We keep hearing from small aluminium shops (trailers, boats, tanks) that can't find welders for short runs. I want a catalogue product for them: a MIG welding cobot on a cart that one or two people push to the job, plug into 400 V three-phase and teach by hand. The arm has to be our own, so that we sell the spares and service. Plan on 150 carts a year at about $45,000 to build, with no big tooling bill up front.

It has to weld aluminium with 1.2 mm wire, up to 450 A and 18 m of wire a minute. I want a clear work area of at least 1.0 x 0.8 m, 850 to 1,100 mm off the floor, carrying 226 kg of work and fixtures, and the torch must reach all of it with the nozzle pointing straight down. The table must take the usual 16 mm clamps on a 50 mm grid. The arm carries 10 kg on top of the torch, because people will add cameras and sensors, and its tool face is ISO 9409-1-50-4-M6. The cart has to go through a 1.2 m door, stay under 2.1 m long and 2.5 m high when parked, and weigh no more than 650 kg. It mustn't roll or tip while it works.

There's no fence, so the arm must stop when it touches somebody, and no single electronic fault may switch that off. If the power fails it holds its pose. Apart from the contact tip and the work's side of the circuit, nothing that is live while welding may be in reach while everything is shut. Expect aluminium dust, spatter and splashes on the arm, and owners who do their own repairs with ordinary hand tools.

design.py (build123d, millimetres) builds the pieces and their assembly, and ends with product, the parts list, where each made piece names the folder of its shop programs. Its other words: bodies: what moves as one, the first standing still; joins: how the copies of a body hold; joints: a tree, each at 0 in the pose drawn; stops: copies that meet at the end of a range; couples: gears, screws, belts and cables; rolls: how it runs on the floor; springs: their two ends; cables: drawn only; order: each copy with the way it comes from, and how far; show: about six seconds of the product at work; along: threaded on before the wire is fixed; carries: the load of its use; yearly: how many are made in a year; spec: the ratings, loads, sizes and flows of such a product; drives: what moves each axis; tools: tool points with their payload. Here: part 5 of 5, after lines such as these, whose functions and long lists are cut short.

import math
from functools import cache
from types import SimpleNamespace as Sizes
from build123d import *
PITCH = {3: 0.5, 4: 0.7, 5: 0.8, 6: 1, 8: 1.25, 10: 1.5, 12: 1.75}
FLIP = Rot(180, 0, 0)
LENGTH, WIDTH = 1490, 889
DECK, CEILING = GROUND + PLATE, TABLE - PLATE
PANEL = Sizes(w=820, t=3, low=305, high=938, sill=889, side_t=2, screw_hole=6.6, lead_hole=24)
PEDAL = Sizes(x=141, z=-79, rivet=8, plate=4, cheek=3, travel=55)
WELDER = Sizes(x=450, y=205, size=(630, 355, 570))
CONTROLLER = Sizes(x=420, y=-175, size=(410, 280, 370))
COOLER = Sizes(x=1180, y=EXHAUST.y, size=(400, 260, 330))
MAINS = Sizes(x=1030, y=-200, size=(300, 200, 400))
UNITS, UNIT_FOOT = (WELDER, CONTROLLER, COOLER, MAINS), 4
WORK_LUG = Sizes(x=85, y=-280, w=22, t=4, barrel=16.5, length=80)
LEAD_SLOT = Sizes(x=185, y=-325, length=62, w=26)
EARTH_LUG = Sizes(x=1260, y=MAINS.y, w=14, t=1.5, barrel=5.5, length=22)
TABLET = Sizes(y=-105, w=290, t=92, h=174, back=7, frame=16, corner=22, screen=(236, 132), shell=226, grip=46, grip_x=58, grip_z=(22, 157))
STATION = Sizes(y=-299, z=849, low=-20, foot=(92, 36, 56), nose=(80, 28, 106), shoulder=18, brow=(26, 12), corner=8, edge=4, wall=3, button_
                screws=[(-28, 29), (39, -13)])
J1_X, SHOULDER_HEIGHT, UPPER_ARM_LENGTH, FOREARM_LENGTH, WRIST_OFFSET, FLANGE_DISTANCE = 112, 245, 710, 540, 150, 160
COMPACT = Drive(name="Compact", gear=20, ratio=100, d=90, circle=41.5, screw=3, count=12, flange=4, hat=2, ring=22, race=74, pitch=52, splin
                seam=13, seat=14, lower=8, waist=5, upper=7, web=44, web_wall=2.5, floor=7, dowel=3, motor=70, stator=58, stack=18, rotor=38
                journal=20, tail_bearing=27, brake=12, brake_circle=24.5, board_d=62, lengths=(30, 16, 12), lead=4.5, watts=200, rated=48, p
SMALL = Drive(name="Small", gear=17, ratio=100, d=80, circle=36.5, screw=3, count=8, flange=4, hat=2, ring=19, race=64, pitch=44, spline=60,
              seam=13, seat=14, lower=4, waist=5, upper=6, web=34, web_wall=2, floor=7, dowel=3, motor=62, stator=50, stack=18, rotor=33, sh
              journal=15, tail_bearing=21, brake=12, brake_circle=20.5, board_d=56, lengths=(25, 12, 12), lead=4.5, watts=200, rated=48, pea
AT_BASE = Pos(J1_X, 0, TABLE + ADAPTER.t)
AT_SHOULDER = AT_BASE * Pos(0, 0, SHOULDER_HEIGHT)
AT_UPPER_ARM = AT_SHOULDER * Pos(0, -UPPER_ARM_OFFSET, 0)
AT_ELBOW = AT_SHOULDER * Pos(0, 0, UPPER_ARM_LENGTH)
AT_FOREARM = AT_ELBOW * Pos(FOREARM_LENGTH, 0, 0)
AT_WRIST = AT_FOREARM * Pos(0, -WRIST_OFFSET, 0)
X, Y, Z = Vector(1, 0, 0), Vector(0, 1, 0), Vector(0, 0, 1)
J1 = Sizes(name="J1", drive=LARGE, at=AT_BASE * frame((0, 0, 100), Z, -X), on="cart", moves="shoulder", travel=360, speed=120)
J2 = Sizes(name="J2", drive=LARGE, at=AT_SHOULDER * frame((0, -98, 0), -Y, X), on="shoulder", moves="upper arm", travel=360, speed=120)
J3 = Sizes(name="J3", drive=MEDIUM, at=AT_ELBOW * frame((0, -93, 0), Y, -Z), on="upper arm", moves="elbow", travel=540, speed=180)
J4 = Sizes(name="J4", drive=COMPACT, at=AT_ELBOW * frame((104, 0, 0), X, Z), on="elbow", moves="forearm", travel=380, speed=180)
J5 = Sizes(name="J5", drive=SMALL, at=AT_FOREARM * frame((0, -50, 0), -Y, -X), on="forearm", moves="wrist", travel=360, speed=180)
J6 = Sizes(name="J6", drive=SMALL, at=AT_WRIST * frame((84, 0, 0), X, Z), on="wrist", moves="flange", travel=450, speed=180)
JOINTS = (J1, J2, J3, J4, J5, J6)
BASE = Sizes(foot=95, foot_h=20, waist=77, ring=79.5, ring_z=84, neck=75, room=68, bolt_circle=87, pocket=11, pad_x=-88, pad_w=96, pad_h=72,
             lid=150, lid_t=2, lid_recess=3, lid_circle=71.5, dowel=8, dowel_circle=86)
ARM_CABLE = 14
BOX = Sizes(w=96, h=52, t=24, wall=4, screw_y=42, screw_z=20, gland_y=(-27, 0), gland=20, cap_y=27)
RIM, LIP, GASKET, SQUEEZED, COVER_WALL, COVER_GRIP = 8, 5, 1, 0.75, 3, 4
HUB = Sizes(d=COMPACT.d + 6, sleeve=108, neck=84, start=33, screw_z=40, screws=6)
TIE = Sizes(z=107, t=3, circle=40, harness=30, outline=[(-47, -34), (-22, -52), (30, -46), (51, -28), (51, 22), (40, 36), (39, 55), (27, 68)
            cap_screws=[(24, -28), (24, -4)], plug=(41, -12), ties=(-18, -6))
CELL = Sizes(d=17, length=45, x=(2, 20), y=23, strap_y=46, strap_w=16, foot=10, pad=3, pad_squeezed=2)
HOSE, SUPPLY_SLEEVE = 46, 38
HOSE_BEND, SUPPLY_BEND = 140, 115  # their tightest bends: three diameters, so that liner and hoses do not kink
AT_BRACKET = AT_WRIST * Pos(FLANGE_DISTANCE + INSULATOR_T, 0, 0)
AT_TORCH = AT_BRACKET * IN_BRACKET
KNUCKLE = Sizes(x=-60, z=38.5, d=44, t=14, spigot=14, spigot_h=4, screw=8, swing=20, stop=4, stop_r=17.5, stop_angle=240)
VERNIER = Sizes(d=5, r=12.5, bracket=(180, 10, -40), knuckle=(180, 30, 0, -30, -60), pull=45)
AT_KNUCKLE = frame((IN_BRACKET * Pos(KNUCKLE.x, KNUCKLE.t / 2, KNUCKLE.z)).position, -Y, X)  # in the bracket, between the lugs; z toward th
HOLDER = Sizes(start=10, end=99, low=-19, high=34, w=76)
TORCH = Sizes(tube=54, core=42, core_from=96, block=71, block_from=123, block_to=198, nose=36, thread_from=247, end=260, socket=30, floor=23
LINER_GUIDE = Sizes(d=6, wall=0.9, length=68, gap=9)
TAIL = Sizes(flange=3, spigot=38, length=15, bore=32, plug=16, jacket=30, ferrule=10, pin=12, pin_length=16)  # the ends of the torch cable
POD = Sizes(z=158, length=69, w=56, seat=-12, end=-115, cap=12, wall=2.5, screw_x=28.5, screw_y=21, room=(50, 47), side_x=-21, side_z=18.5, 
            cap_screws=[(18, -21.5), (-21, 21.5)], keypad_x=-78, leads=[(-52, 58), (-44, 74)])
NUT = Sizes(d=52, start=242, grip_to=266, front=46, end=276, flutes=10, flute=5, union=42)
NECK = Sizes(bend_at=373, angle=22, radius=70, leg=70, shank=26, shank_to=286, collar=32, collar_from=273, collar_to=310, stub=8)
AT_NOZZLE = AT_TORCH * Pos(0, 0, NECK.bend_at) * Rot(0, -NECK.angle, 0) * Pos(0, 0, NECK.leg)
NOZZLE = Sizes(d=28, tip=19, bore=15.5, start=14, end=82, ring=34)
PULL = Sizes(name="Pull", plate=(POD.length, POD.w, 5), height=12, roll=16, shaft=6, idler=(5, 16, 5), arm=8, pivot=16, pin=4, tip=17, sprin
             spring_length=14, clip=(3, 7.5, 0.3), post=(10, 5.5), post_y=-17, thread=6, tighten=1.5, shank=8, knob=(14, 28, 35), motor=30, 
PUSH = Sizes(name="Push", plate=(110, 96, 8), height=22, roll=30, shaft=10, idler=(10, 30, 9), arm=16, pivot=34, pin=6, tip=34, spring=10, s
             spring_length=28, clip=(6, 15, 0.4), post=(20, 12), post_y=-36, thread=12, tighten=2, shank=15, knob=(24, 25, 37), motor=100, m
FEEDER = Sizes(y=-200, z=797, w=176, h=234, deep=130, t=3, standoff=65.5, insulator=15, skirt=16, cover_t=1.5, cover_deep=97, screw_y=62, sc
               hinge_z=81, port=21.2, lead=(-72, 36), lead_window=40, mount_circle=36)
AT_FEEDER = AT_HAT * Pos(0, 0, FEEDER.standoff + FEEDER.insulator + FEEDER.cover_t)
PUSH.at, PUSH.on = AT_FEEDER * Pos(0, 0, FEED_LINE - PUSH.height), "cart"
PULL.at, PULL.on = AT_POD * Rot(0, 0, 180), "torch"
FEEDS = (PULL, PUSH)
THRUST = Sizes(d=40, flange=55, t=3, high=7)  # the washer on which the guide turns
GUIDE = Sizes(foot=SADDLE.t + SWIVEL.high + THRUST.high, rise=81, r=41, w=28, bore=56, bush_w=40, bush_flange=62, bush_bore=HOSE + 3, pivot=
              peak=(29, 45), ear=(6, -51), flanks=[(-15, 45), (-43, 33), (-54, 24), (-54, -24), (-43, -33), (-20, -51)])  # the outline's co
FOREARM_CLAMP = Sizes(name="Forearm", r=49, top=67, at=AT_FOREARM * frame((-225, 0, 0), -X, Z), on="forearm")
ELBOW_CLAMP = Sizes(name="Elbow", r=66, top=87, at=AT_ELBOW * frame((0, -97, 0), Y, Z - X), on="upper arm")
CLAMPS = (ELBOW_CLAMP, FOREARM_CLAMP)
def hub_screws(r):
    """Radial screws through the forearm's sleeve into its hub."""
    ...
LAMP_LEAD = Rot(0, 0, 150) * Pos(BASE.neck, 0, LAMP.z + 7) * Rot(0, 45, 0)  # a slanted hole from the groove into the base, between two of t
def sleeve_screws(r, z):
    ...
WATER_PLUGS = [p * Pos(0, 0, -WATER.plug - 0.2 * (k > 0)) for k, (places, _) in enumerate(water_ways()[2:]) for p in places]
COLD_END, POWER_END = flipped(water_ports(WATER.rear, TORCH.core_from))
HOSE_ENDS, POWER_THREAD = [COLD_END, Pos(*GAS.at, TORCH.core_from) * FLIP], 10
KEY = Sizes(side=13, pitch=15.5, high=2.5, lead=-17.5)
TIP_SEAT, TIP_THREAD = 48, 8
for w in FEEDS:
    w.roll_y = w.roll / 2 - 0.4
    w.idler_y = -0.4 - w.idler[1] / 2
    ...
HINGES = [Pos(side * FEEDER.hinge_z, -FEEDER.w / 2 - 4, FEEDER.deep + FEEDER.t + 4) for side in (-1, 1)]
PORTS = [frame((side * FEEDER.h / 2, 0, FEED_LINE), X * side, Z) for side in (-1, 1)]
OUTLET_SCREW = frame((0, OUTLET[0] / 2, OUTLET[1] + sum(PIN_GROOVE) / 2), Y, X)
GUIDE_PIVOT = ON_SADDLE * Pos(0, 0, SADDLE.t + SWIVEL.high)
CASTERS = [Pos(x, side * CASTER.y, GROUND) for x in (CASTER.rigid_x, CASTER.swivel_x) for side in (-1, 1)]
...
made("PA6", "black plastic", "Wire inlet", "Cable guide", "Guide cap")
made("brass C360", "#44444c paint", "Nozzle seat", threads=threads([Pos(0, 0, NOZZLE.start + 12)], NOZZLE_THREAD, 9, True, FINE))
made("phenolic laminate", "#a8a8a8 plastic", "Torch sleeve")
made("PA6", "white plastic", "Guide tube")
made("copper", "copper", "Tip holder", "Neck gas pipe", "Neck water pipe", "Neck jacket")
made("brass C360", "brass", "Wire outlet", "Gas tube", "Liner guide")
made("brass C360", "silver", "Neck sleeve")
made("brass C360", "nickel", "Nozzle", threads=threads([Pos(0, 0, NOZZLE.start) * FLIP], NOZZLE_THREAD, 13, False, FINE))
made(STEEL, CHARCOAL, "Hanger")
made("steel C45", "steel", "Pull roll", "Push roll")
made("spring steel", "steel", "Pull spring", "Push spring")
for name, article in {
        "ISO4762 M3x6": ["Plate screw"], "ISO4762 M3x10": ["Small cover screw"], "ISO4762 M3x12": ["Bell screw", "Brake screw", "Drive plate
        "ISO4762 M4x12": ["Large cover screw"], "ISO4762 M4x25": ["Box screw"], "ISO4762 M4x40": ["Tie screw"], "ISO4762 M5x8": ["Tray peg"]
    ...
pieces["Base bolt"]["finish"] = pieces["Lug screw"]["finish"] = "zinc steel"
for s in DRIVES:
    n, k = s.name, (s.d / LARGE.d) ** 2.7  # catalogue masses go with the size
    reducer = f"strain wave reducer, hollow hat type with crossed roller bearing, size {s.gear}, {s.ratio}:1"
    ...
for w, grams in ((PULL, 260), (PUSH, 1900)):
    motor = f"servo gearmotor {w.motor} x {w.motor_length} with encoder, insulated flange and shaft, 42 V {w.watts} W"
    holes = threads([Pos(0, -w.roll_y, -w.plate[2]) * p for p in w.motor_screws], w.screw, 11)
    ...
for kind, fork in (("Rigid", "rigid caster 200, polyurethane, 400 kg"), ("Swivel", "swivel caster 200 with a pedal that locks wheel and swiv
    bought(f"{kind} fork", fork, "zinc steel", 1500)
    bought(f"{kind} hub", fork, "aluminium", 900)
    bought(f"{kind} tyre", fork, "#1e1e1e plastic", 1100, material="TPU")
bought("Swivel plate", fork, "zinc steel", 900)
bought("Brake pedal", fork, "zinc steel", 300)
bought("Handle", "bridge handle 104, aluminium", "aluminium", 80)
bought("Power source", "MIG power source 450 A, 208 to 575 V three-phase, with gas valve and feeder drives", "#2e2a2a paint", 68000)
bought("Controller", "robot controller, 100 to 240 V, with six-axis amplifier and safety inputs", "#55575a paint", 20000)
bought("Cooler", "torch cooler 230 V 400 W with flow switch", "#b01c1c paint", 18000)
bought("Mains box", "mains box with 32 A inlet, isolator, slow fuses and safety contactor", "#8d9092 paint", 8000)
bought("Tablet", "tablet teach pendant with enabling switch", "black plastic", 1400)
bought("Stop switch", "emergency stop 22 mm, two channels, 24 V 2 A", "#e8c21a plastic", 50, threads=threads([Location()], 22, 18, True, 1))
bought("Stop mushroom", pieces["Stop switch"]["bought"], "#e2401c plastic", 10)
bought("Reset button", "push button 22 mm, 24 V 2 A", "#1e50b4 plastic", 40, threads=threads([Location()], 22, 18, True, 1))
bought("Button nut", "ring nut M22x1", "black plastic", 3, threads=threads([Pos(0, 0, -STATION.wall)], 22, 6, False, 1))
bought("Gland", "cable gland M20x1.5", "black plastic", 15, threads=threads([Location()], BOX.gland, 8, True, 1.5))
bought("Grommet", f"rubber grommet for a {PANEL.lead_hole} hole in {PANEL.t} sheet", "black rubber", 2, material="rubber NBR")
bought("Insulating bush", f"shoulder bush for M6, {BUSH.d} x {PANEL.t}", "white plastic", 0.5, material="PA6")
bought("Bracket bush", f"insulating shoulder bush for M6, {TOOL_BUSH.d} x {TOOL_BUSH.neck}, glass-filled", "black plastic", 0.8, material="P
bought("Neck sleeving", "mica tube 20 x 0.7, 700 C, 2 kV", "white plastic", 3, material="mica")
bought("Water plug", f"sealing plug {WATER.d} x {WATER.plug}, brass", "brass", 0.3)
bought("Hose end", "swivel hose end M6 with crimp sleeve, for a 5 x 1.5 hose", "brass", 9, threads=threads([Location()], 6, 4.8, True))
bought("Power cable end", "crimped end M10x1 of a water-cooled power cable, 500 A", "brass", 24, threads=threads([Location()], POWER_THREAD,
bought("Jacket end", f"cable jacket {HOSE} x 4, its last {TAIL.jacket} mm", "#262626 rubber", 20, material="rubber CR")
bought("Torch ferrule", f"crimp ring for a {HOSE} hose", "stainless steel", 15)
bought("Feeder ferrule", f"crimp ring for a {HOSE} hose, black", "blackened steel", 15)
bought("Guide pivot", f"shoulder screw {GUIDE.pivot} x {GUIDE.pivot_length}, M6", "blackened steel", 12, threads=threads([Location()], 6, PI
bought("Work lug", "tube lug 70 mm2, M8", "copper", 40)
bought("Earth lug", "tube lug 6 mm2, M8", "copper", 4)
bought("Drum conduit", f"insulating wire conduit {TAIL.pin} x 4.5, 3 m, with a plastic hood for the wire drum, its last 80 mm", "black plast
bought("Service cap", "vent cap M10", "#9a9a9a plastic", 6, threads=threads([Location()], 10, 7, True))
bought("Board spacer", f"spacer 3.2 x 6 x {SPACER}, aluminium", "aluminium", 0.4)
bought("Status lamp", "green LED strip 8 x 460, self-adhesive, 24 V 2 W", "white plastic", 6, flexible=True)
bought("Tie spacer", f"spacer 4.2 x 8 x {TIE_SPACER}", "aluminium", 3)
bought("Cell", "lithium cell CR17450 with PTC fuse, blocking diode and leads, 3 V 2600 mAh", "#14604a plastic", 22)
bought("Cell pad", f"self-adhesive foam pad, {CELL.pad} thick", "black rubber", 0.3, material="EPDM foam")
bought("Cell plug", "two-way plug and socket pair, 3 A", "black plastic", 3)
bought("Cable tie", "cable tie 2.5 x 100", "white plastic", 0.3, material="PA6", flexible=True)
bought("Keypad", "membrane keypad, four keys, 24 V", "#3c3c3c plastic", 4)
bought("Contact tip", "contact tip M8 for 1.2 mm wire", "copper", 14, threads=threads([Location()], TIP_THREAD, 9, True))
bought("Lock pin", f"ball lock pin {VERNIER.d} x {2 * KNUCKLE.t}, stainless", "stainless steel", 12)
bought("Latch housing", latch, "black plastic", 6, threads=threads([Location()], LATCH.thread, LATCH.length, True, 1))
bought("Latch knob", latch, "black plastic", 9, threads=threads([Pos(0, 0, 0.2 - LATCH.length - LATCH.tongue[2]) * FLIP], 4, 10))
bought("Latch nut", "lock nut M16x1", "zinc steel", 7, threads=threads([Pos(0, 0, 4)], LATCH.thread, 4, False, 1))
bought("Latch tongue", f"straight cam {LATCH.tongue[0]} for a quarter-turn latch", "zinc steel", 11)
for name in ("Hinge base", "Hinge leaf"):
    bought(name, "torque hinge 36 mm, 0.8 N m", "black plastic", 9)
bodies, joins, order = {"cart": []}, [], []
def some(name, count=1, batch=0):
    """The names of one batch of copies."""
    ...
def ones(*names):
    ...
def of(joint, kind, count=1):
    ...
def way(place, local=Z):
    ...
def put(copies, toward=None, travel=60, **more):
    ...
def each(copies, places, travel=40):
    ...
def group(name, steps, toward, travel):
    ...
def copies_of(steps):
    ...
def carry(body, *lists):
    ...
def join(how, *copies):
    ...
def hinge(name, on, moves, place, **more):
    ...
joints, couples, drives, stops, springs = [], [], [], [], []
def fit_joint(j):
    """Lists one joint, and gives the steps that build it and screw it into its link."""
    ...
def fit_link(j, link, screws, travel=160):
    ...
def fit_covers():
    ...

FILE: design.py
def fit_feed(w):
    """Lists one wire drive, and gives the steps that build it."""
    n, up = w.name, way(w.at)
    part = lambda kind: f"{n} {kind}-1"
    roll, arm, idle, knob, set_screw = f"{n.lower()} roll", f"{n.lower()} arm", f"{n.lower()} idler", f"{n.lower()} pressure", f"Set screw-{FEEDS.index(w) + 1}"
    carry(w.on, map(part, ("drive plate", "motor", "pivot screw", "spring")), some(f"{n} motor screw", 2))
    carry(roll, map(part, ("motor shaft", "roll")), [set_screw])
    carry(arm, map(part, ("idler arm", "idler inner ring", "idler screw")))
    carry(idle, [part("idler outer ring")])
    carry(knob, map(part, ("pressure screw", "spring clip")))
    join("clamp", part("spring clip"), part("pressure screw"))
    tight, slack = (round(360 * mm / PITCH[w.thread]) for mm in (-w.tighten, w.screw_y - w.post_y))
    joints.extend([hinge(roll, w.on, roll, w.at * Pos(0, w.roll_y, w.height)), hinge(arm, w.on, arm, w.at * Pos(-w.pivot, w.idler_y, w.arm / 2) * FLIP, range=[0, 5], after={knob: slack}),
                   hinge(idle, arm, idle, idler(w, 0.5)), {**hinge(knob, w.on, knob, w.at * w.pressure_screw, range=[tight, slack]), "type": "screw", "pitch": PITCH[w.thread]}])
    stops.extend([{"joint": arm, "at": 0, "between": [part("idler outer ring"), part("roll")]}, {"joint": knob, "at": tight, "between": [part("pressure screw"), part("drive plate")]},
                  {"joint": knob, "at": slack, "between": [part("spring clip"), part("drive plate")]}])
    couples.append({"follows": idle, "drive": roll, "between": [part("idler outer ring"), part("roll")], "friction": True})
    drives.append({"joint": roll, "by": [part("motor"), part("motor shaft")], "rated": w.torque, "peak": 2 * w.torque, "speed": math.ceil(math.degrees(300 / w.roll_y))})
    springs.append({"copy": part("spring"), "from": [knob, (w.at * w.pressure_screw * Pos(0, 0, -w.clip[2])).position], "to": [arm, (w.at * w.arm_pocket * Pos(0, 0, -w.pocket)).position]})
    return [put([part("drive plate")]), put([part("motor"), part("motor shaft")], -up, 60), put(some(f"{n} motor screw", 2), up, 50), put([part("roll")], up, 40), put([set_screw], way(w.at, X), 70),
            put([part("idler arm")], up, 50), put([part("pivot screw")], up, 40), put([part("idler inner ring"), part("idler outer ring")], up, 40), put([part("idler screw")], up, 50),
            put([part("spring")], path=[-way(w.at, Y) * (w.pocket + 0.2), up * 50]), put([part("spring clip")], up, 30)]


def fit_pressure_screw(w):
    return put(ones(f"{w.name} pressure screw"), way(w.at * w.pressure_screw), w.knob[1] + 8 if w is PULL else 26)


def fit_clamp(c):
    k, side, up = CLAMPS.index(c), way(c.at, Y), way(c.at, X)
    halves, limb = ones(f"{c.name} clamp half", f"{c.name} threaded half"), "Upper arm-1" if c is ELBOW_CLAMP else "Forearm-1"
    saddle, plate, washer, guide, pivot, bush, cap, screw = (some(name, 1, k) for name in ("Saddle", "Guide plate", "Guide washer", "Cable guide", "Guide pivot", "Guide bush", "Guide cap", "Clamp screw"))
    swivel = f"{c.name.lower()} guide"
    carry(c.on, halves, saddle, screw, plate, washer, pivot, some("Saddle screw", 2, k), some("Guide screw", 4, k), some("Guide nut", 4, k))
    carry(swivel, guide, bush, cap, some("Guide cap screw", 2, k))
    joints.append(hinge(swivel, c.on, swivel, SADDLES[k] * GUIDE_PIVOT * Pos(0, 0, THRUST.high), holds_by="load"))  # the cable turns it
    join("clamp", halves[0], limb, halves[1], limb)
    return [put(halves[:1], side, 90), put(halves[1:], -side, 90), put(saddle, up, 30), put(some("Saddle screw", 2, k), up, 30), put(screw, side, 40), put(plate, up, 30),
            put(some("Guide screw", 4, k), up, 30), *[put([nut], path=[-up * 8, way(c.at, Z) * end * 30]) for nut, end in zip(some("Guide nut", 4, k), (-1, 1, -1, 1))],
            put(washer, up, 20), put(guide, up, 30), put(pivot, up, 80), put(bush, up, 70), put(cap, up, 50),
            put(some("Guide cap screw", 2, k), up, 60)]


# The welded frame, then what ballasts it
posts, rails, crosses, runners = some("Post", 3) + ones("Control post"), some("Side rail", 2), some("Cross rail", 3), some("Runner", 2)
join("weld", *[c for post in posts for c in (post, "Floor plate-1")], *[c for x in crosses for r in rails for c in (x, r)])
for far, near in (rails, runners):
    join("weld", far, posts[1], far, posts[2], near, posts[0], near, posts[3])
order += [put(ones("Floor plate")), put(posts, Z), put(runners, Z, 120), put(rails, Z, 80), put(crosses, Z, 80), put(some("Tray peg", 6), Z, 15)]
for k, place in enumerate(CASTERS):
    kind, n = ("Rigid", k + 1) if k < 2 else ("Swivel", k - 1)
    fork, wheel, turning = f"{kind} fork-{n}", f"wheel {k + 1}", f"swivel {n}"
    carry(wheel, [f"{kind} hub-{n}", f"{kind} tyre-{n}"])
    if kind == "Swivel":
        carry(turning, [fork])
        joints.append(hinge(turning, "cart", turning, place * Pos(0, 0, -20)))
        pedal, brake = f"Brake pedal-{n}", f"brake {n}"
        carry(brake, [pedal])
        joints.append(hinge(brake, turning, brake, place * ON_PEDAL, range=[0, PEDAL.travel], holds_by=[pedal, fork]))
        stops += [{"joint": brake, "at": end, "between": [pedal, fork]} for end in (0, PEDAL.travel)]
    joints.append(hinge(wheel, turning if kind == "Swivel" else "cart", wheel, WHEELS[k]))
    order += [put([fork, *bodies[wheel]] + [f"Swivel plate-{n}", f"Brake pedal-{n}"] * (kind == "Swivel"), -Z), put(some("Caster screw", 4, k), -Z, 40)]
for k, name in enumerate(("Power source", "Controller", "Cooler", "Mains box")):
    order += [put(ones(name), path=[Z * 10, Y * (700 if UNITS[k].y > 0 else -700)]), put(some("Unit screw", 4, k), Z, 30)]
for pan in some("Spatter tray", 3):
    join("rests", pan, runners[0], pan, runners[1])
order += [put([pan], path=[Z * 6] + [-X * 150] * (k == 0) + [-Y * 900]) for k, pan in enumerate(some("Spatter tray", 3)[::-1])]
order += [put(ones("Earth lug"), Z, 30), put(["Lug screw-2"], Z, 30), put(ones("Door track"), Z, 30), put(some("Track screw", 4), Z, 30)]
for k, side in enumerate((1, -1)):
    door, (leaf,), (handle,), screws, nuts = f"door {k + 1}", some("Door", 1, k), some("Handle", 1, k), some("Handle screw", 2, k), some("Handle nut", 2, k)
    carry(door, [leaf, handle], screws, nuts)
    joints.append({"name": door, "type": "slide", "on": "cart", "moves": door, "at": DOORS[k].position, "axis": X * side, "range": [0, DOOR_TRAVEL]})
    stops += [{"joint": door, "at": 0, "between": [handle, posts[3 * k]]}, {"joint": door, "at": DOOR_TRAVEL, "between": ["Door-1", "Handle-2"]}]
    order += group(door, [put([leaf]), put([handle], -Y), put(screws, -Y), put(nuts, Y, 20)], Z, 750)
top = [put(ones("Table top")), put(["Door track-2"], -Z, 30), put(some("Track screw", 4, 1), -Z, 30), put(ones("Work lug"), Z, 30), put(ones("Lug screw"), Z, 30), put(some("Base dowel", 2), Z, 40)]
order += [*group("top", top, Z, 60), put(some("Top screw", 10), Z, 40)]

# Feeder and controls, each on its end panel
carry("feeder door", ones("Feeder door", "Latch housing", "Latch nut"), some("Hinge leaf", 2), some("Hinge screw", 4, 1))
carry("feeder latch", ones("Latch knob", "Latch tongue", "Latch washer", "Latch screw"))
joints.append(hinge("feeder door", "cart", "feeder door", AT_FEEDER * HINGES[0] * Rot(0, 90, 0), range=[0, 110], holds_by=["Hinge base-1", "Hinge leaf-1"], after={"feeder latch": 90}))
joints.append(hinge("feeder latch", "feeder door", "feeder latch", AT_LATCH, holds_by=["Latch housing-1", "Latch knob-1"]))
door = [put(ones("Feeder door")), put(ones("Latch housing", "Latch knob"), -X, 30), put(ones("Latch nut"), X, 30), put(ones("Latch tongue"), X, 15), put(ones("Latch washer"), X, 15),
        put(ones("Latch screw"), X, 15)]
join("glue", "Guide tube-1", "Wire inlet-1", "Guide tube-2", "Wire outlet-1", "Rating plate-1", "Feeder housing-1", "Drum conduit-1", "Wire inlet-1")
join("rests", "Tablet-1", "Tablet shelf-1")
feeder = [put(ones("Feeder housing")), put(ones("Wire inlet"), -Z, 40), put(ones("Port nut"), Z, 30), put(ones("Wire outlet"), Z, 40), put(["Port nut-2"], -Z, 30),
          *group("push drive", [*fit_feed(PUSH), fit_pressure_screw(PUSH)], -X, 150), put(some("Feeder motor screw", 3), X, 30), put(ones("Guide tube"), -Z, 140), put(["Guide tube-2"], Z, 130),
          put(ones("Feeder cover"), X, 110), put(ones("Feeder insulator"), X, 30), put(ones("Feeder bracket"), X, 30), put(some("Feeder bolt", 4), -X, 170), put(some("Insulating bush", 4), X, 80),
          put(some("Feeder nut", 4, 1), X, 80), put(ones("Feeder panel"), X, 30), put(some("Feeder bracket screw", 4), -X, 40), put(some("Feeder nut", 4), X, 30), put(ones("Grommet"), X, 15),
          *group("hanger", [put(ones("Hanger")), put(ones("Hanger peg"), -Y, 30), put(["Hanger nut-3"], Y, 30)], -X, 20), put(some("Hanger screw", 2), -X, 20), put(some("Hanger nut", 2), X, 20),
          put(ones("Rating plate"), -Y, 10), {"group": "feeder door", "steps": door}, put(["@feeder door"], path=[-Y * 6, -X * 40]),
          put(ones("Hinge base", "Hinge leaf"), -X - Y, 30), put(["Hinge base-2", "Hinge leaf-2"], -X - Y, 30), put(some("Hinge screw", 4), -Y, 30), put(some("Hinge screw", 4, 1), -X, 30)]
station = [put(ones("Button station")), put(ones("Stop switch", "Stop mushroom"), X), put(ones("Reset button"), X), put(some("Button nut", 2), -X, 120)]
controls = [put(ones("Control panel")), put(some("Grommet", 3)[1:], X, 15), put(ones("Tablet shelf"), X), put(some("Shelf screw", 2), X, 30), put(some("Shelf nut", 2), -X, 20), *group("station", station, X, 130), put(some("Station screw", 2), -X, 20)]
order += [*group("feeder", feeder, -X, 60), put(some("Panel screw", 4), -X, 30), *group("controls", controls, X, 60), put(some("Panel screw", 4, 1), X, 30), put(ones("Tablet"), Z, 260),
          put(ones("Side panel"), Y, 30), put(some("Panel screw", 4, 2), Y, 30), put(ones("Adapter plate"), Z, 30), put(some("Adapter screw", 4), Z, 40)]

# The arm, from the base out
base = [put(ones("Base")), *fit_joint(J1), put(ones("Lid gasket"), -Z, 20), put(ones("Base lid"), -Z, 20), put(some("Lid screw", 4), -Z, 20), put(ones("Box gasket"), -X, 30),
        put(ones("Connector box"), -X, 30), put(some("Box screw", 4), -X, 50), put(some("Gland", 2) + ones("Service cap"), -X, 20), put(ones("Status lamp"), in_place="wound"), put(ones("Base ring"), Z, 110)]
join("glue", "Status lamp-1", "Base-1", "Base ring-1", "Base-1", "Keypad-1", "Pod-1")
order += [*group("base", base, Z, 40), put(some("Base bolt", 4), Z, 170), *fit_link(J1, "Shoulder-1", of(J1, "output screw", 12)), *fit_joint(J2), *fit_link(J2, "Upper arm-1", of(J2, "output screw", 12))]
tie = [put(ones("Tie plate")), put(some("Cell", 2), -Y, 30), *group("strap", [put(ones("Cell strap")), put(ones("Cell pad"), Y, 30)], -Y, 30), put(some("Plate screw", 2, 1), -Y, 30),
       put(ones("Cell plug"), -Y, 30), put(some("Cable tie", 2), in_place="tied")]
carry("upper arm", ones("Tie plate", "Cell strap", "Cell pad", "Cell plug", "Inner cap"), some("Cell", 2), some("Cable tie", 2), some("Plate screw", 4), some("Tie spacer", 3), some("Tie screw", 3))
join("glue", "Cell pad-1", "Cell strap-1")
join("tie", *[c for t in some("Cable tie", 2) for c in (t, "Cell plug-1", t, "Tie plate-1")])
order += [put(some("Tie spacer", 3), -Y, 140), *group("tie plate", tie, -Y, 110), put(some("Tie screw", 3), -Y, 140), put(ones("Inner cap"), -Y, 110), put(some("Plate screw", 2), -Y, 110)]
order += [*fit_joint(J3), *fit_link(J3, "Elbow-1", of(J3, "output screw", 12)), *fit_joint(J4), *fit_link(J4, "Forearm hub-1", of(J4, "output screw", COMPACT.count), 30)]
carry("forearm", ones("Forearm", "Forearm band", "Band screw"), some("Hub screw", HUB.screws))
order += group("forearm", [put(ones("Forearm")), put(ones("Forearm band"), -X, 80)], X, 70)

order += [{**step, "aside": {"Forearm band-1": X * 60}} for step in each(some("Hub screw", HUB.screws), [J4.at * p for p in hub_screws(0)], 30)]
order += [put(ones("Band screw"), Y, 20), *fit_joint(J5), *fit_link(J5, "Wrist-1", of(J5, "output screw", SMALL.count)), *fit_joint(J6), put(ones("Wrist collar"), X), put(ones("Collar plug"), -Y, 20),
          *group("tool flange", [put(ones("Tool flange")), put(ones("Flange dowel"), -X, 20)], X, 40), put(some("Flange screw", SMALL.count), X, 50), *fit_covers()]
carry("flange", ones("Tool flange", "Flange dowel"), some("Flange screw", SMALL.count))
join("press", "Flange dowel-1", "Tool flange-1")

# The torch and the guides of its cable
along, up, down_neck = way(AT_TORCH), way(AT_TORCH, X), way(AT_NOZZLE)
pipes = ones("Neck gas pipe") + some("Neck water pipe", 2)
radially = lambda name, z: each(some(name, 3), [AT_TORCH * p for p in sleeve_screws(0, z)], 20)
cable_end = lambda k, name, ferrule: [put(ones(name)), put(some("Jacket end", 1, k), way(CABLE_ENDS[k]), 30), put(ones(ferrule), way(CABLE_ENDS[k]), 40)]
join("solder", *[c for pipe in pipes for end in ones("Neck sleeve", "Tip holder") for c in (pipe, end)], "Neck jacket-1", "Tip holder-1", "Neck-1", "Nozzle seat-1")  # with silver solder
join("weld", "Neck stem-1", "Neck-1")  # orbital TIG
join("glue", "Gas tube-1", "Torch body-1", "Liner guide-1", "Torch body-1", "Liner guide-2", "Torch body-1", "Neck collar-1", "Neck sleeve-1", "Neck collar-1", "Neck stem-1",
     "Neck sleeving-1", "Nozzle seat-1")
join("press", "Tool dowel-1", "Tool flange-1", "Base dowel-1", "Table top-1", "Base dowel-2", "Table top-1", "Jacket end-1", "Cable tail-1", "Jacket end-2", "Conduit plug-1",
     "Union nut-1", "Neck nut-1", "Torch key-1", "Torch knuckle-1",
     *[c for pin in some("Tool dowel", 3)[1:] + ones("Knuckle stop") for c in (pin, "Torch bracket-1")], *[c for pin in some("Water plug", len(WATER_PLUGS)) + ones("Index pin") for c in (pin, "Torch body-1")])
join("crimp", "Torch ferrule-1", "Jacket end-1", "Feeder ferrule-1", "Jacket end-2")
join("snap", "Roll hood-1", "Torch body-1")
join("clamp", "Torch holder-1", "Torch sleeve-1", "Torch knuckle-1", "Torch sleeve-1")
# The torch's slant is set by hand: the lock pin gives the step, and the screw clamps lug to lug
tilt = AT_BRACKET * AT_KNUCKLE
joints.append(hinge("torch slant", "flange", "torch", tilt, range=[-KNUCKLE.swing, KNUCKLE.swing], holds_by=["Torch bracket-1", "Torch knuckle-1"], after={"lock pin": VERNIER.pull}))
joints.append({**hinge("lock pin", "torch", "lock pin", AT_LOCK_PIN, range=[0, VERNIER.pull], loose=True), "type": "slide"})
stops += [{"joint": "torch slant", "at": side * KNUCKLE.swing, "between": ["Knuckle stop-1", "Torch knuckle-1"]} for side in (-1, 1)]
carry("lock pin", ones("Lock pin"))
# Every tube goes in as it is bent: the stem and the plug from the rear; nut, collar and the outer tube's bent end from the front, down the pipes' short leg and then straight onto their seats
round_bend = lambda slide: [along * slide, down_neck * 130]
neck = [put(pipes), put(ones("Neck stem"), -along, 100), put(ones("Neck sleeve"), -along, 40),
        {"group": "nut", "steps": [put(ones("Union nut")), put(ones("Neck nut"), along, 40)]}, put(["@nut"], path=round_bend(NECK.bend_at - NUT.grip_to)),
        put(ones("Neck collar"), path=round_bend(77)), put(ones("Neck"), path=round_bend(11.3)),
        *group("tip holder", [put(ones("Tip holder")), put(ones("Neck jacket"), down_neck, 40)], down_neck, 20), put(ones("Nozzle seat"), down_neck, 60), put(ones("Neck sleeving"), down_neck, 50),
        put(ones("Plug O-ring"), -along, 20), put(some("Port O-ring", 2), -along, 20)]
torch = [put(ones("Torch body")), *each(some("Water plug", len(WATER_PLUGS)), [AT_TORCH * p for p in WATER_PLUGS], 12), put(ones("Gas tube"), along, 160), put(ones("Liner guide"), -along, 70),
         put(["Liner guide-2"], along, 100), put(ones("Index pin"), along, 40), put(some("Hose end", 2) + ones("Power cable end"), -along, 30), put(ones("Torch sleeve"), -along, 60),
         *radially("Sleeve screw", 0), put(ones("Casing cap"), -along, 120), *group("torch cable's end", cable_end(0, "Cable tail", "Torch ferrule"), -along, 30), *radially("Tail screw", 0),
         put(ones("Torch casing"), along, 150), *group("pull drive", fit_feed(PULL), -up, 70), put(some("Drive plate screw", 4), -up, 100), fit_pressure_screw(PULL), put(ones("Pod"), -up, 110),
         put(some("Pod screw", 2), Y, 25), put(some("Pod screw", 2, 1), -Y, 25), put(ones("Pod cap"), -up, 20), put(some("Pod cap screw", 2), -up, 30), put(ones("Keypad"), -Y, 20),
         put(ones("Roll hood"), up, 40), *group("neck", neck, along, 40), put(ones("Contact tip"), down_neck, 20), put(ones("Nozzle"), down_neck, 80)]
bracket = [put(ones("Torch bracket")), put(some("Tool dowel", 3)[1:], -X, 20), put(ones("Knuckle stop"), Y, 20)]
mount = [put(ones("Tool dowel"), X, 30), put(ones("Insulating disc"), X, 30), *group("bracket", bracket, X, 30), put(some("Bracket bush", 4), X, 30), put(some("Bracket washer", 4), X, 30),
         put(some("Bracket screw", 4), X, 60)]
tool = [*group("knuckle", [put(ones("Torch knuckle")), put(ones("Torch key"), up, 40)], Y, 70), put(ones("Knuckle screw"), Y, 40), put(ones("Lock pin"), Y, VERNIER.pull),
        *group("torch", torch, up, 160), put(ones("Torch holder"), up, 80), put(some("Holder screw", 2), up, 80)]
carry("flange", ones("Wrist collar", "Collar plug", "Knuckle screw"), copies_of(mount))
carry("torch", [copy for copy in copies_of(tool) if not any(copy in copies for copies in bodies.values())])
order += [*mount, *tool, *fit_clamp(ELBOW_CLAMP), *fit_clamp(FOREARM_CLAMP), *group("feeder plug", cable_end(1, "Conduit plug", "Feeder ferrule"), Z, 30),
          put(ones("Outlet screw"), way(AT_FEEDER * PORTS[1] * OUTLET_SCREW), 20), put(ones("Drum conduit"), -Z, 60)]

# ---------------------------------------------------------------- cables
# Supply: 400 V three-phase, 32 A, comes into the mains box, which feeds the power source (450 A welding), the controller (230 V 6 A) and the cooler (230 V 2 A).
#   The shop's lead and its gas hose come in by the feeder panel's low window, and are left out
# Earth: 6 mm2 from the mains box to its own screw in the floor, and a core in each unit's and each motor's lead. The lugs lie on bare steel, which on the floor is masked.
# Weld circuit: power source, water-cooled power cable, its crimped end, torch body, the silver-plated face of the neck's plug, the neck's three copper pipes (33 mm2), tip holder, contact tip, arc, work, table top,
#   work lug, 70 mm2 back. Sleeve, casing, hood, the nut's grip, collar and outer tube cover all of it but the tip; outer tube, nozzle, holder, knuckle and bracket are dead.
# Gas: from the power source's valve by its hose to the body, the gas tube, the slot in the plug's face, round the liner in the neck, and out of the tip holder's four holes into the nozzle.
# Water, 1.5 l a minute at 3 bar: from the cooler through the power source and the cold hose, the body's far side, forward in one of the neck's pipes, round the tip holder, back in the other,
#   the body's near side, and home round the power cable's strands.
# A lead of several cores is drawn as one cable, and only the boards' and the cells' plugs are drawn
# Motors: the controller's six-axis amplifier gives 200 V; J1 and J2 take 4 A (8 A peak) on 0.75 mm2, J3 2.7 A (5 A) on 0.5 mm2, J4 to J6 1.2 A (2.5 A) on 0.25 mm2. Each has its own
#   screened lead of thin-wall ETFE cores (1.5, 1.3 and 1 across) from the base's motor gland through the hollow joints to the socket on its stator. No sleeve is filled over a quarter.
# Brakes: 24 V 0.4 A each from the controller's brake outputs, as a pair in the motor's lead, and on from the socket to the coil.
# Encoders and torque sensors: 5 V 0.6 A and two RS-485 pairs from the controller, by the signal gland and from board to board, on seven cores of 0.14 mm2. Each board has two channels, each with
#   its own bridge, lead, amplifier, encoder ring, processor, regulator and pair; the controller's two safety processors compare them. Each pair has a TVS array at both of a board's bus plugs.
#   The two cells in the upper arm feed the bus's backup core (3 V). It keeps only one sleeping processor and two Hall switches alive on each board, which count the turns: 0.1 mA in all, for years.
# Status lamp: 24 V 0.1 A from the controller, by the signal gland.
# Wire drives: 42 V from the power source, 4 A to the push motor by the feeder lead and 1 A to the pull motor inside the torch cable, which also carries the keypad's wires.
# Stop button: two 24 V channels to the controller's safety inputs, which take the torque off, drop the brakes and open the contactor in the mains box.
cables = []


def spot(body, place, *point):
    return body, (place * Pos(*point)).position


def cable(d, finish, spots, radius=None):
    """A cable along straight runs between the spots, with round bends. A bend that is on no body hangs free, and gives way as the arm moves."""
    (first, start), (last, end) = spots[0], spots[-1]
    ways = [(b - a).normalized() for (_, a), (_, b) in zip(spots, spots[1:])]
    through = [[first, start, ways[0]]]
    for (body, corner), before, after in zip(spots[1:], ways, ways[1:]):
        reach = (radius or 3.2 * d) * math.tan(math.radians(before.get_angle(after)) / 2)
        if body:
            through += [[body, corner - before * reach, before], [body, corner + after * reach, after]] if reach > 0.2 else [[body, corner, after]]
    cables.append({"d": d, "finish": finish, "through": through + [[last, end, ways[-1]]]})


GLAND_IN = BASE.pad_x - SQUEEZED - BOX.t + 2 * BOX.wall
TRUNK = [spot("cart", AT_BASE, GLAND_IN, 0, BASE.port_z), spot("cart", AT_BASE, -70, 0, BASE.port_z), spot("cart", AT_BASE, -47, 0, 11), spot("cart", AT_BASE, 0, 0, 11),
         spot("shoulder", AT_SHOULDER, 0, 0, 0), spot("upper arm", AT_TIE, 0, 0, 17), spot("upper arm", AT_TIE, -30, 6, 17), spot("upper arm", AT_TIE, -30, 110, 17),
         spot("upper arm", AT_UPPER_ARM, 0, 0, 260), spot("upper arm", AT_UPPER_ARM, 0, 0, UPPER_ARM_LENGTH), spot("elbow", AT_ELBOW, 0, 0, 0), spot("forearm", AT_FOREARM, -200, 0, 0),
         spot("forearm", AT_FOREARM, -75, 30, 0), spot("forearm", AT_FOREARM, 0, 30, 0), spot("wrist", AT_WRIST, 0, 0, 0), spot("flange", J6.at, 0, 0, SMALL.face)]
# For each joint: the trunk's first corner past its sleeve, and the corner before which its own leads leave, by so much
BRANCHES = {"J1": (4, 0, 0), "J2": (5, 4, 48), "J3": (10, 9, 140), "J4": (11, 10, 14), "J5": (14, 12, 0), "J6": (15, 14, 36)}
PLUG_IN, PLUG_OUT, PLUG_GAUGES, PLUG_HEIGHT, BUS_LEAD = 300, 60, (166, 194), 3, 3.5


def strand(across, up):
    """The trunk's corners for one lead, which keeps its place in the bundle."""
    off, out = Vector(0, across, up), [(TRUNK[0][0], TRUNK[0][1] + Vector(0, across, up))]
    for (_, a), (body, b), (_, c) in zip(TRUNK, TRUNK[1:], TRUNK[2:]):
        before, after = (b - a).normalized(), (c - b).normalized()
        mitred = off - before * (off.dot(before + after) / before.dot(before + after))
        off = mitred - after * mitred.dot(after)
        out.append((body, b + mitred))
    return out + [(TRUNK[-1][0], TRUNK[-1][1] + off)]


def up_to(line, j, first=0):
    _, last, short = BRANCHES[j.name]
    return line[first:last] + [(line[last][0], line[last][1] - (line[last][1] - line[last - 1][1]).normalized() * short)]


def at_plug(j, angle, out=0):
    s = j.drive
    return spot(j.on, j.at * Rot(0, 0, angle), s.plug_circle, 0, s.board_top - PLUG_HEIGHT - out)


def into_sleeve(j, line, angle, turn=8):
    """From a plug on a joint's board round into its sleeve; also gives the lead's place in there."""
    place = (j.at.inverse() * Pos(line[BRANCHES[j.name][0]][1])).position
    return [at_plug(j, angle), at_plug(j, angle, j.drive.board_top - PLUG_HEIGHT - j.drive.tail + turn), spot(j.on, j.at, place.X, place.Y, j.drive.tail - turn)], Vector(place.X, place.Y, 0)


BUS, GAUGES = strand(-2.3, 0), [strand(side * 0.9, 3.4) for side in (-1, 1)]
for j, slot in zip(JOINTS, ((-8.5, 2), (7.8, 0.6), (-5.2, -3.9), (4.8, -4), (0, -4), (2, 0))):
    s, line = j.drive, strand(*slot)
    here = lambda *point, body=j.on: spot(body, j.at, *point)
    socket, r, clear = 0.4 - s.stack, s.motor / 2 - 0.4, s.motor / 2 + 3 * s.lead
    lead = {"J1": line[:1] + [spot("cart", AT_BASE, -74, -6, BASE.port_z + 3)], "J2": up_to(line, j) + [here(52, -14, -98), here(clear, 0, -68), here(clear, 0, socket)],
            "J5": line[:12] + [here(90, 0, socket)]}.get(j.name) or up_to(line, j) + [here(clear, 0, s.tail - 14), here(clear, 0, socket)]
    cable(s.lead, "#d2691e rubber", lead + [here(r, 0, socket)], 3 * s.lead)
    cable(1.5, "#c9b400 rubber", [here(s.stator / 2 - 1.2, 3.3, s.bell - 6), here(r + 6, 3.3, s.bell - 6), here(r + 6, 3.3, socket), here(r, 3.3, socket)])
    for gauge, angle in zip(GAUGES, PLUG_GAUGES):
        start, place = into_sleeve(j, gauge, angle, 4)
        level = Z * (s.face - 2)
        cable(1.5, "#2a62c9 rubber", start + [here(place + level, body=j.moves), here(place.normalized() * (s.web / 2 - s.web_wall - 0.6) + level, body=j.moves)])
    if j is J1:
        start = [spot("cart", AT_BASE, x, -BOX.gland_y[0], z) for x, z in ((GLAND_IN, BASE.port_z), (-52, BASE.port_z), (-52, 9))]
        cable(BUS_LEAD, "#777777 rubber", start + [at_plug(j, PLUG_IN, 20), at_plug(j, PLUG_IN)])
    else:
        before = JOINTS[JOINTS.index(j) - 1]
        cable(BUS_LEAD, "#777777 rubber", into_sleeve(before, BUS, PLUG_OUT)[0] + up_to(BUS, j, BRANCHES[before.name][0]) + [at_plug(j, PLUG_IN, 18), at_plug(j, PLUG_IN)])
cable(1, "#777777 rubber", [at_plug(J6, PLUG_OUT + side * 8, out) for side, out in ((-1, 0), (-1, 8), (1, 8), (1, 0))])  # the last board's free plug takes the bus's 120 ohm end resistors
for side, finish in ((-0.7, "#c81e1e rubber"), (0.7, "black rubber")):
    cable(1.2, finish, [spot("cart", AT_BASE, x, y + side, BASE.port_z + 4) for x, y in ((GLAND_IN, 22), (-58, 26))] + [spot("cart", AT_BASE * LAMP_LEAD, 0, -side, z) for z in (-24, -3)])
on_plate = lambda *points: [spot("upper arm", AT_TIE, *p) for p in points]
for x, y, lane in zip(CELL.x, (17, 12), (-2, 2)):
    cable(1.2, "#c81e1e rubber", on_plate((x, CELL.y, CELL.d / 2), (x, y, CELL.d / 2), (TIE.plug[0] + lane, y - 4, 6), (TIE.plug[0] + lane, TIE.plug[1] + 12, 5)))
start, place = into_sleeve(J2, strand(-5, 3.5), PLUG_OUT, 5)
cable(1.5, "#c81e1e rubber", start + on_plate((place.X, place.Y, -14), (TIE.plug[0], -45, -14), (TIE.plug[0], -45, 4), (TIE.plug[0], TIE.plug[1] - 12, 4)))

in_cart = lambda *points: [("cart", Vector(p)) for p in points]
top_of = lambda unit, x=0, y=0, above=0: (unit.x + x, unit.y + y, DECK + unit.size[2] + above)
end_of = lambda unit, side, y, z, out=0: (unit.x + side * (unit.size[0] / 2 + out), unit.y + y, DECK + z)
WINDOW_Z, WELDER_FRONT = (PANEL.sill + CEILING) / 2, WELDER.y - WELDER.size[1] / 2
for gland, drop in zip(GLANDS, (-150, -110)):
    y, z = gland.position.Y, gland.position.Z
    cable(ARM_CABLE, "black rubber", in_cart((gland.position.X + 8, y, z), (-96, y, z), (-96, y, WINDOW_Z - 4), (90 + y, y, WINDOW_Z - 4), (90 + y, y - 30, 760),
                                      top_of(CONTROLLER, drop, 100, 80), top_of(CONTROLLER, drop, 100)), 49)
back = LENGTH - 70
cable(8, "black rubber", [spot("cart", BUTTONS[0], 0, 0, -45), spot("cart", AT_STATION, 0, 0, 20)] + in_cart((back, STATION.y, STATION.z), top_of(CONTROLLER, 150, -60, 140), top_of(CONTROLLER, 150, -60)))
cable(3, "black rubber", [spot("cart", BUTTONS[1], 0, 0, -45), spot("cart", AT_STATION, 6, 6, 20)] + in_cart((back, STATION.y + 6, STATION.z + 6), top_of(CONTROLLER, 150, -40, 150), top_of(CONTROLLER, 150, -40)))
cable(8, "black rubber", in_cart((LENGTH + PANEL.t + TABLET.back, *TABLET_LEAD), (back, *TABLET_LEAD), top_of(CONTROLLER, 150, 20, 160), top_of(CONTROLLER, 150, 20)))
cable(6, "#2a62c9 rubber", in_cart(top_of(CONTROLLER, 60, 100), top_of(CONTROLLER, 60, 100, 130), (CONTROLLER.x + 60, WELDER_FRONT, top_of(CONTROLLER)[2] + 130)))
cable(10, "black rubber", in_cart(end_of(MAINS, -1, 25, 220), end_of(CONTROLLER, 1, 0, 220)))
cable(8, "black rubber", in_cart(top_of(MAINS, 0, 40), top_of(MAINS, 0, 40, 50), top_of(COOLER, 0, -60, 120), top_of(COOLER, 0, -60)))
cable(18, "black rubber", in_cart(top_of(MAINS, -100, 40), top_of(MAINS, -100, 40, 120), end_of(WELDER, 1, -100, 520, 110), end_of(WELDER, 1, -100, 520)))
for y, finish in ((0, "#2a62c9 rubber"), (30, "#c81e1e rubber")):
    cable(10, finish, in_cart(end_of(COOLER, -1, WELDER.y - COOLER.y + y, 250), end_of(WELDER, 1, y, 250)))
from_lug = lambda lug, *outs: [spot("cart", lug.at, lug.length + out, 0, lug.barrel / 2) for out in outs]
work, earth = from_lug(WORK_LUG, 0, 65), from_lug(EARTH_LUG, 0, 25)
_, turn_y, flat = work[1][1]
cable(16, "black rubber", work + in_cart((LEAD_SLOT.x, turn_y, flat), (LEAD_SLOT.x, LEAD_SLOT.y - 22, flat + 2), (LEAD_SLOT.x, LEAD_SLOT.y + 50, 905), (LEAD_SLOT.x, LEAD_SLOT.y + 50, 790),
                                        (LEAD_SLOT.x, WELDER_FRONT, 790)), 48)
cable(5, "#9ab820 rubber", earth + in_cart((earth[1][1].X, MAINS.y, DECK + 160), end_of(MAINS, 1, 0, 160)))
feeder_lead = [spot("cart", AT_FEEDER, *FEEDER.lead, z) for z in (-170, 29)] + [spot("cart", AT_FEEDER, -PUSH.motor / 2 * 0.95, PUSH.roll_y + 15, 29)]
cable(7, "black rubber", in_cart(end_of(WELDER, -1, -120, 472), end_of(WELDER, -1, -120, 472, 53)) + feeder_lead)

# The torch cable, and the sleeve that brings weld current, gas and water up to it
outlet, rings = AT_FEEDER * PORTS[1], [s * Pos(GUIDE.rise, 0, 0) for s in SADDLES]
SPLIT = Vector(-42, -235, 1125)
jacket = TAIL.flange + TAIL.jacket

cable(HOSE, "#262626 rubber", [spot("cart", CABLE_ENDS[1], 0, 0, jacket), spot("cart", outlet, 0, 0, 125), ("cart", SPLIT), spot("elbow guide", rings[0], 0, 0, -170), spot("elbow guide", rings[0], 0, 0, 100),
                               spot(None, AT_ELBOW, 30, 50, 130), spot(None, rings[1], 0, 0, 70), spot("forearm guide", rings[1], 0, 0, -65), spot(None, rings[1], 80, -90, -175),
                               spot(None, AT_TORCH, 0, 0, -110), spot("torch", CABLE_ENDS[0], 0, 0, jacket)], HOSE_BEND)
# The sleeve crosses the end window at a slant, between the walls of the feeder's bracket, and rises into the torch cable
cable(SUPPLY_SLEEVE, "#3c3c3c rubber", in_cart(top_of(WELDER, -280, -120), top_of(WELDER, -280, -120, 123), (-55, SPLIT.Y - 5, 922), SPLIT + Vector(2, 0, 85)), SUPPLY_BEND)
in_torch = lambda *points: [spot("torch", AT_TORCH, *p) for p in points]
inside_pod = [[(POD.leads[0][0], 0, POD.z - POD.length / 2 + 6), (POD.leads[0][0], PULL.roll_y, POD.z - PULL.motor / 2)],
              [(POD.leads[1][0], 0, POD.z - 24), (POD.keypad_x, 10, POD.z + KEY.lead - 4), (POD.keypad_x, POD.w / 2, POD.z + KEY.lead)]]
for (x, z), inside, d, y in zip(POD.leads, inside_pod, (4.5, 4), (-3, 3)):
    cable(d, "black rubber", in_torch((-10, y, HOLDER.start - jacket), (-10, 0, z), (x, 0, z), *inside))

# Inside the torch's shank: the power cable, the cold hose and the gas hose, each to its crimped end, and the conduit onto the rear liner guide
for end, d, finish in ((POWER_END, 12, "#c81e1e rubber"), (HOSE_ENDS[0], 8, "#2a62c9 rubber"), (HOSE_ENDS[1], 8, "black rubber")):
    x, y, _ = Vector(end.position.X, end.position.Y).normalized() * (TAIL.bore - d - 0.4) / 2
    cable(d, finish, in_torch((x, y, HOLDER.start - jacket), (x, y, 35), (end * Pos(0, 0, 32)).position, (end * Pos(0, 0, 20)).position))
cable(7, "#777777 rubber", in_torch((0, 0, HOLDER.start - jacket), (0, 0, POD.z - LINER_GUIDE.gap - LINER_GUIDE.length)))
# The liners lead the wire up to the pull rolls, and from them into the contact tip. The wire, from a drum beside the cart, is not drawn
cable(TORCH.liner, "white plastic", in_torch((0, 0, POD.z - LINER_GUIDE.gap - LINER_GUIDE.length), (0, 0, POD.z - LINER_GUIDE.gap)))
cable(TORCH.liner, "white plastic", in_torch((0, 0, POD.z + LINER_GUIDE.gap), (0, 0, NECK.bend_at)) + [spot("torch", AT_NOZZLE, 0, 0, TIP_SEAT - 9)], NECK.radius)

SHOWN = [j.name for j in JOINTS] + [f"{c.name.lower()} guide" for c in CLAMPS]
APPROACH, RETREAT = (-6.7, -12.4, 21.3, 23.5, -6.9, -15.7, -38, 14), (26.8, -15.3, 16.3, 13, -13.3, -29.5, -45, 25)
WELD = [(-3.6, -19.2, 25.4, 24.1, 4.5, -12, -35, 9), (1.2, -16.1, 31.5, 26.5, 9.4, -14.6, -25, 6), (6.8, -13.9, 36.9, 25.4, 14.1, -14.9, -20, 4), (12.1, -12.8, 40.9, 21.1, 17.3, -14.1, -19, 3),
        (16.6, -12.6, 42.4, 16.2, 18.1, -14.2, -21, 4), (20.5, -13.3, 41, 12.6, 16.3, -15.7, -23, 7), (23.7, -14.9, 36.9, 10.8, 12.2, -18.2, -28, 12), (26.1, -17.6, 30.4, 10.5, 6.4, -21.3, -36, 17),
        (27.4, -21.2, 21.9, 11.4, -0.8, -25.1, -44, 21)]
WIRE_STEP = 70  # fed between two points


def move(angles, seconds, wire=0, **more):
    rolls = {f"{w.name.lower()} roll": round(math.degrees(wire / w.roll_y)) for w in FEEDS if wire}
    return {"move": {**dict(zip(SHOWN, angles)), **rolls}, "seconds": seconds, **more}


brakes = lambda angle: {"move": {"brake 1": angle, "brake 2": angle}, "seconds": 0.3}
show = [brakes(PEDAL.travel), move(APPROACH, 1.2), move(WELD[0], 0.4), *[move(angles, 0.4, k * WIRE_STEP, steady=True) for k, angles in enumerate(WELD) if k], move(RETREAT, 0.4),
        move([0] * len(SHOWN), 1), brakes(0)]

product = {
    "name": "Aluminium welding cobot cart",
    "yearly": 150,
    "pieces": pieces, "bodies": bodies, "joins": joins, "joints": joints, "stops": stops, "couples": couples, "springs": springs, "drives": drives, "order": order, "cables": cables,
    "tools": [{"on": "Tool flange-1", "at": AT_FLANGE.position, "payload_kg": 10}],
    "rolls": {"along": [1, 0, 0], "wheels": [[f"wheel {k + 1}", bodies[f"wheel {k + 1}"][1]] for k in range(4)]},
    "carries": [{"on": ["Table top-1"], "newtons": 2217}],
    "show": show,
    "spec": {"size": [1753, WIDTH, 2032], "volts": 400, "grams": 531000, "mates": [["Tool flange-1", "PCD 50"]],
             "flows": [{"of": "argon", "bar": 0.2, "in": (AT_TORCH * HOSE_ENDS[1] * Pos(0, 0, 5)).position, "out": (AT_NOZZLE * Pos(5.5, 0, NOZZLE.end - 6)).position, "bore": 2},
                       {"of": "water", "bar": 3, "in": (AT_TORCH * COLD_END * Pos(0, 0, 5)).position, "out": (AT_TORCH * POWER_END * Pos(0, 0, 5)).position, "bore": 1.4}]},
}
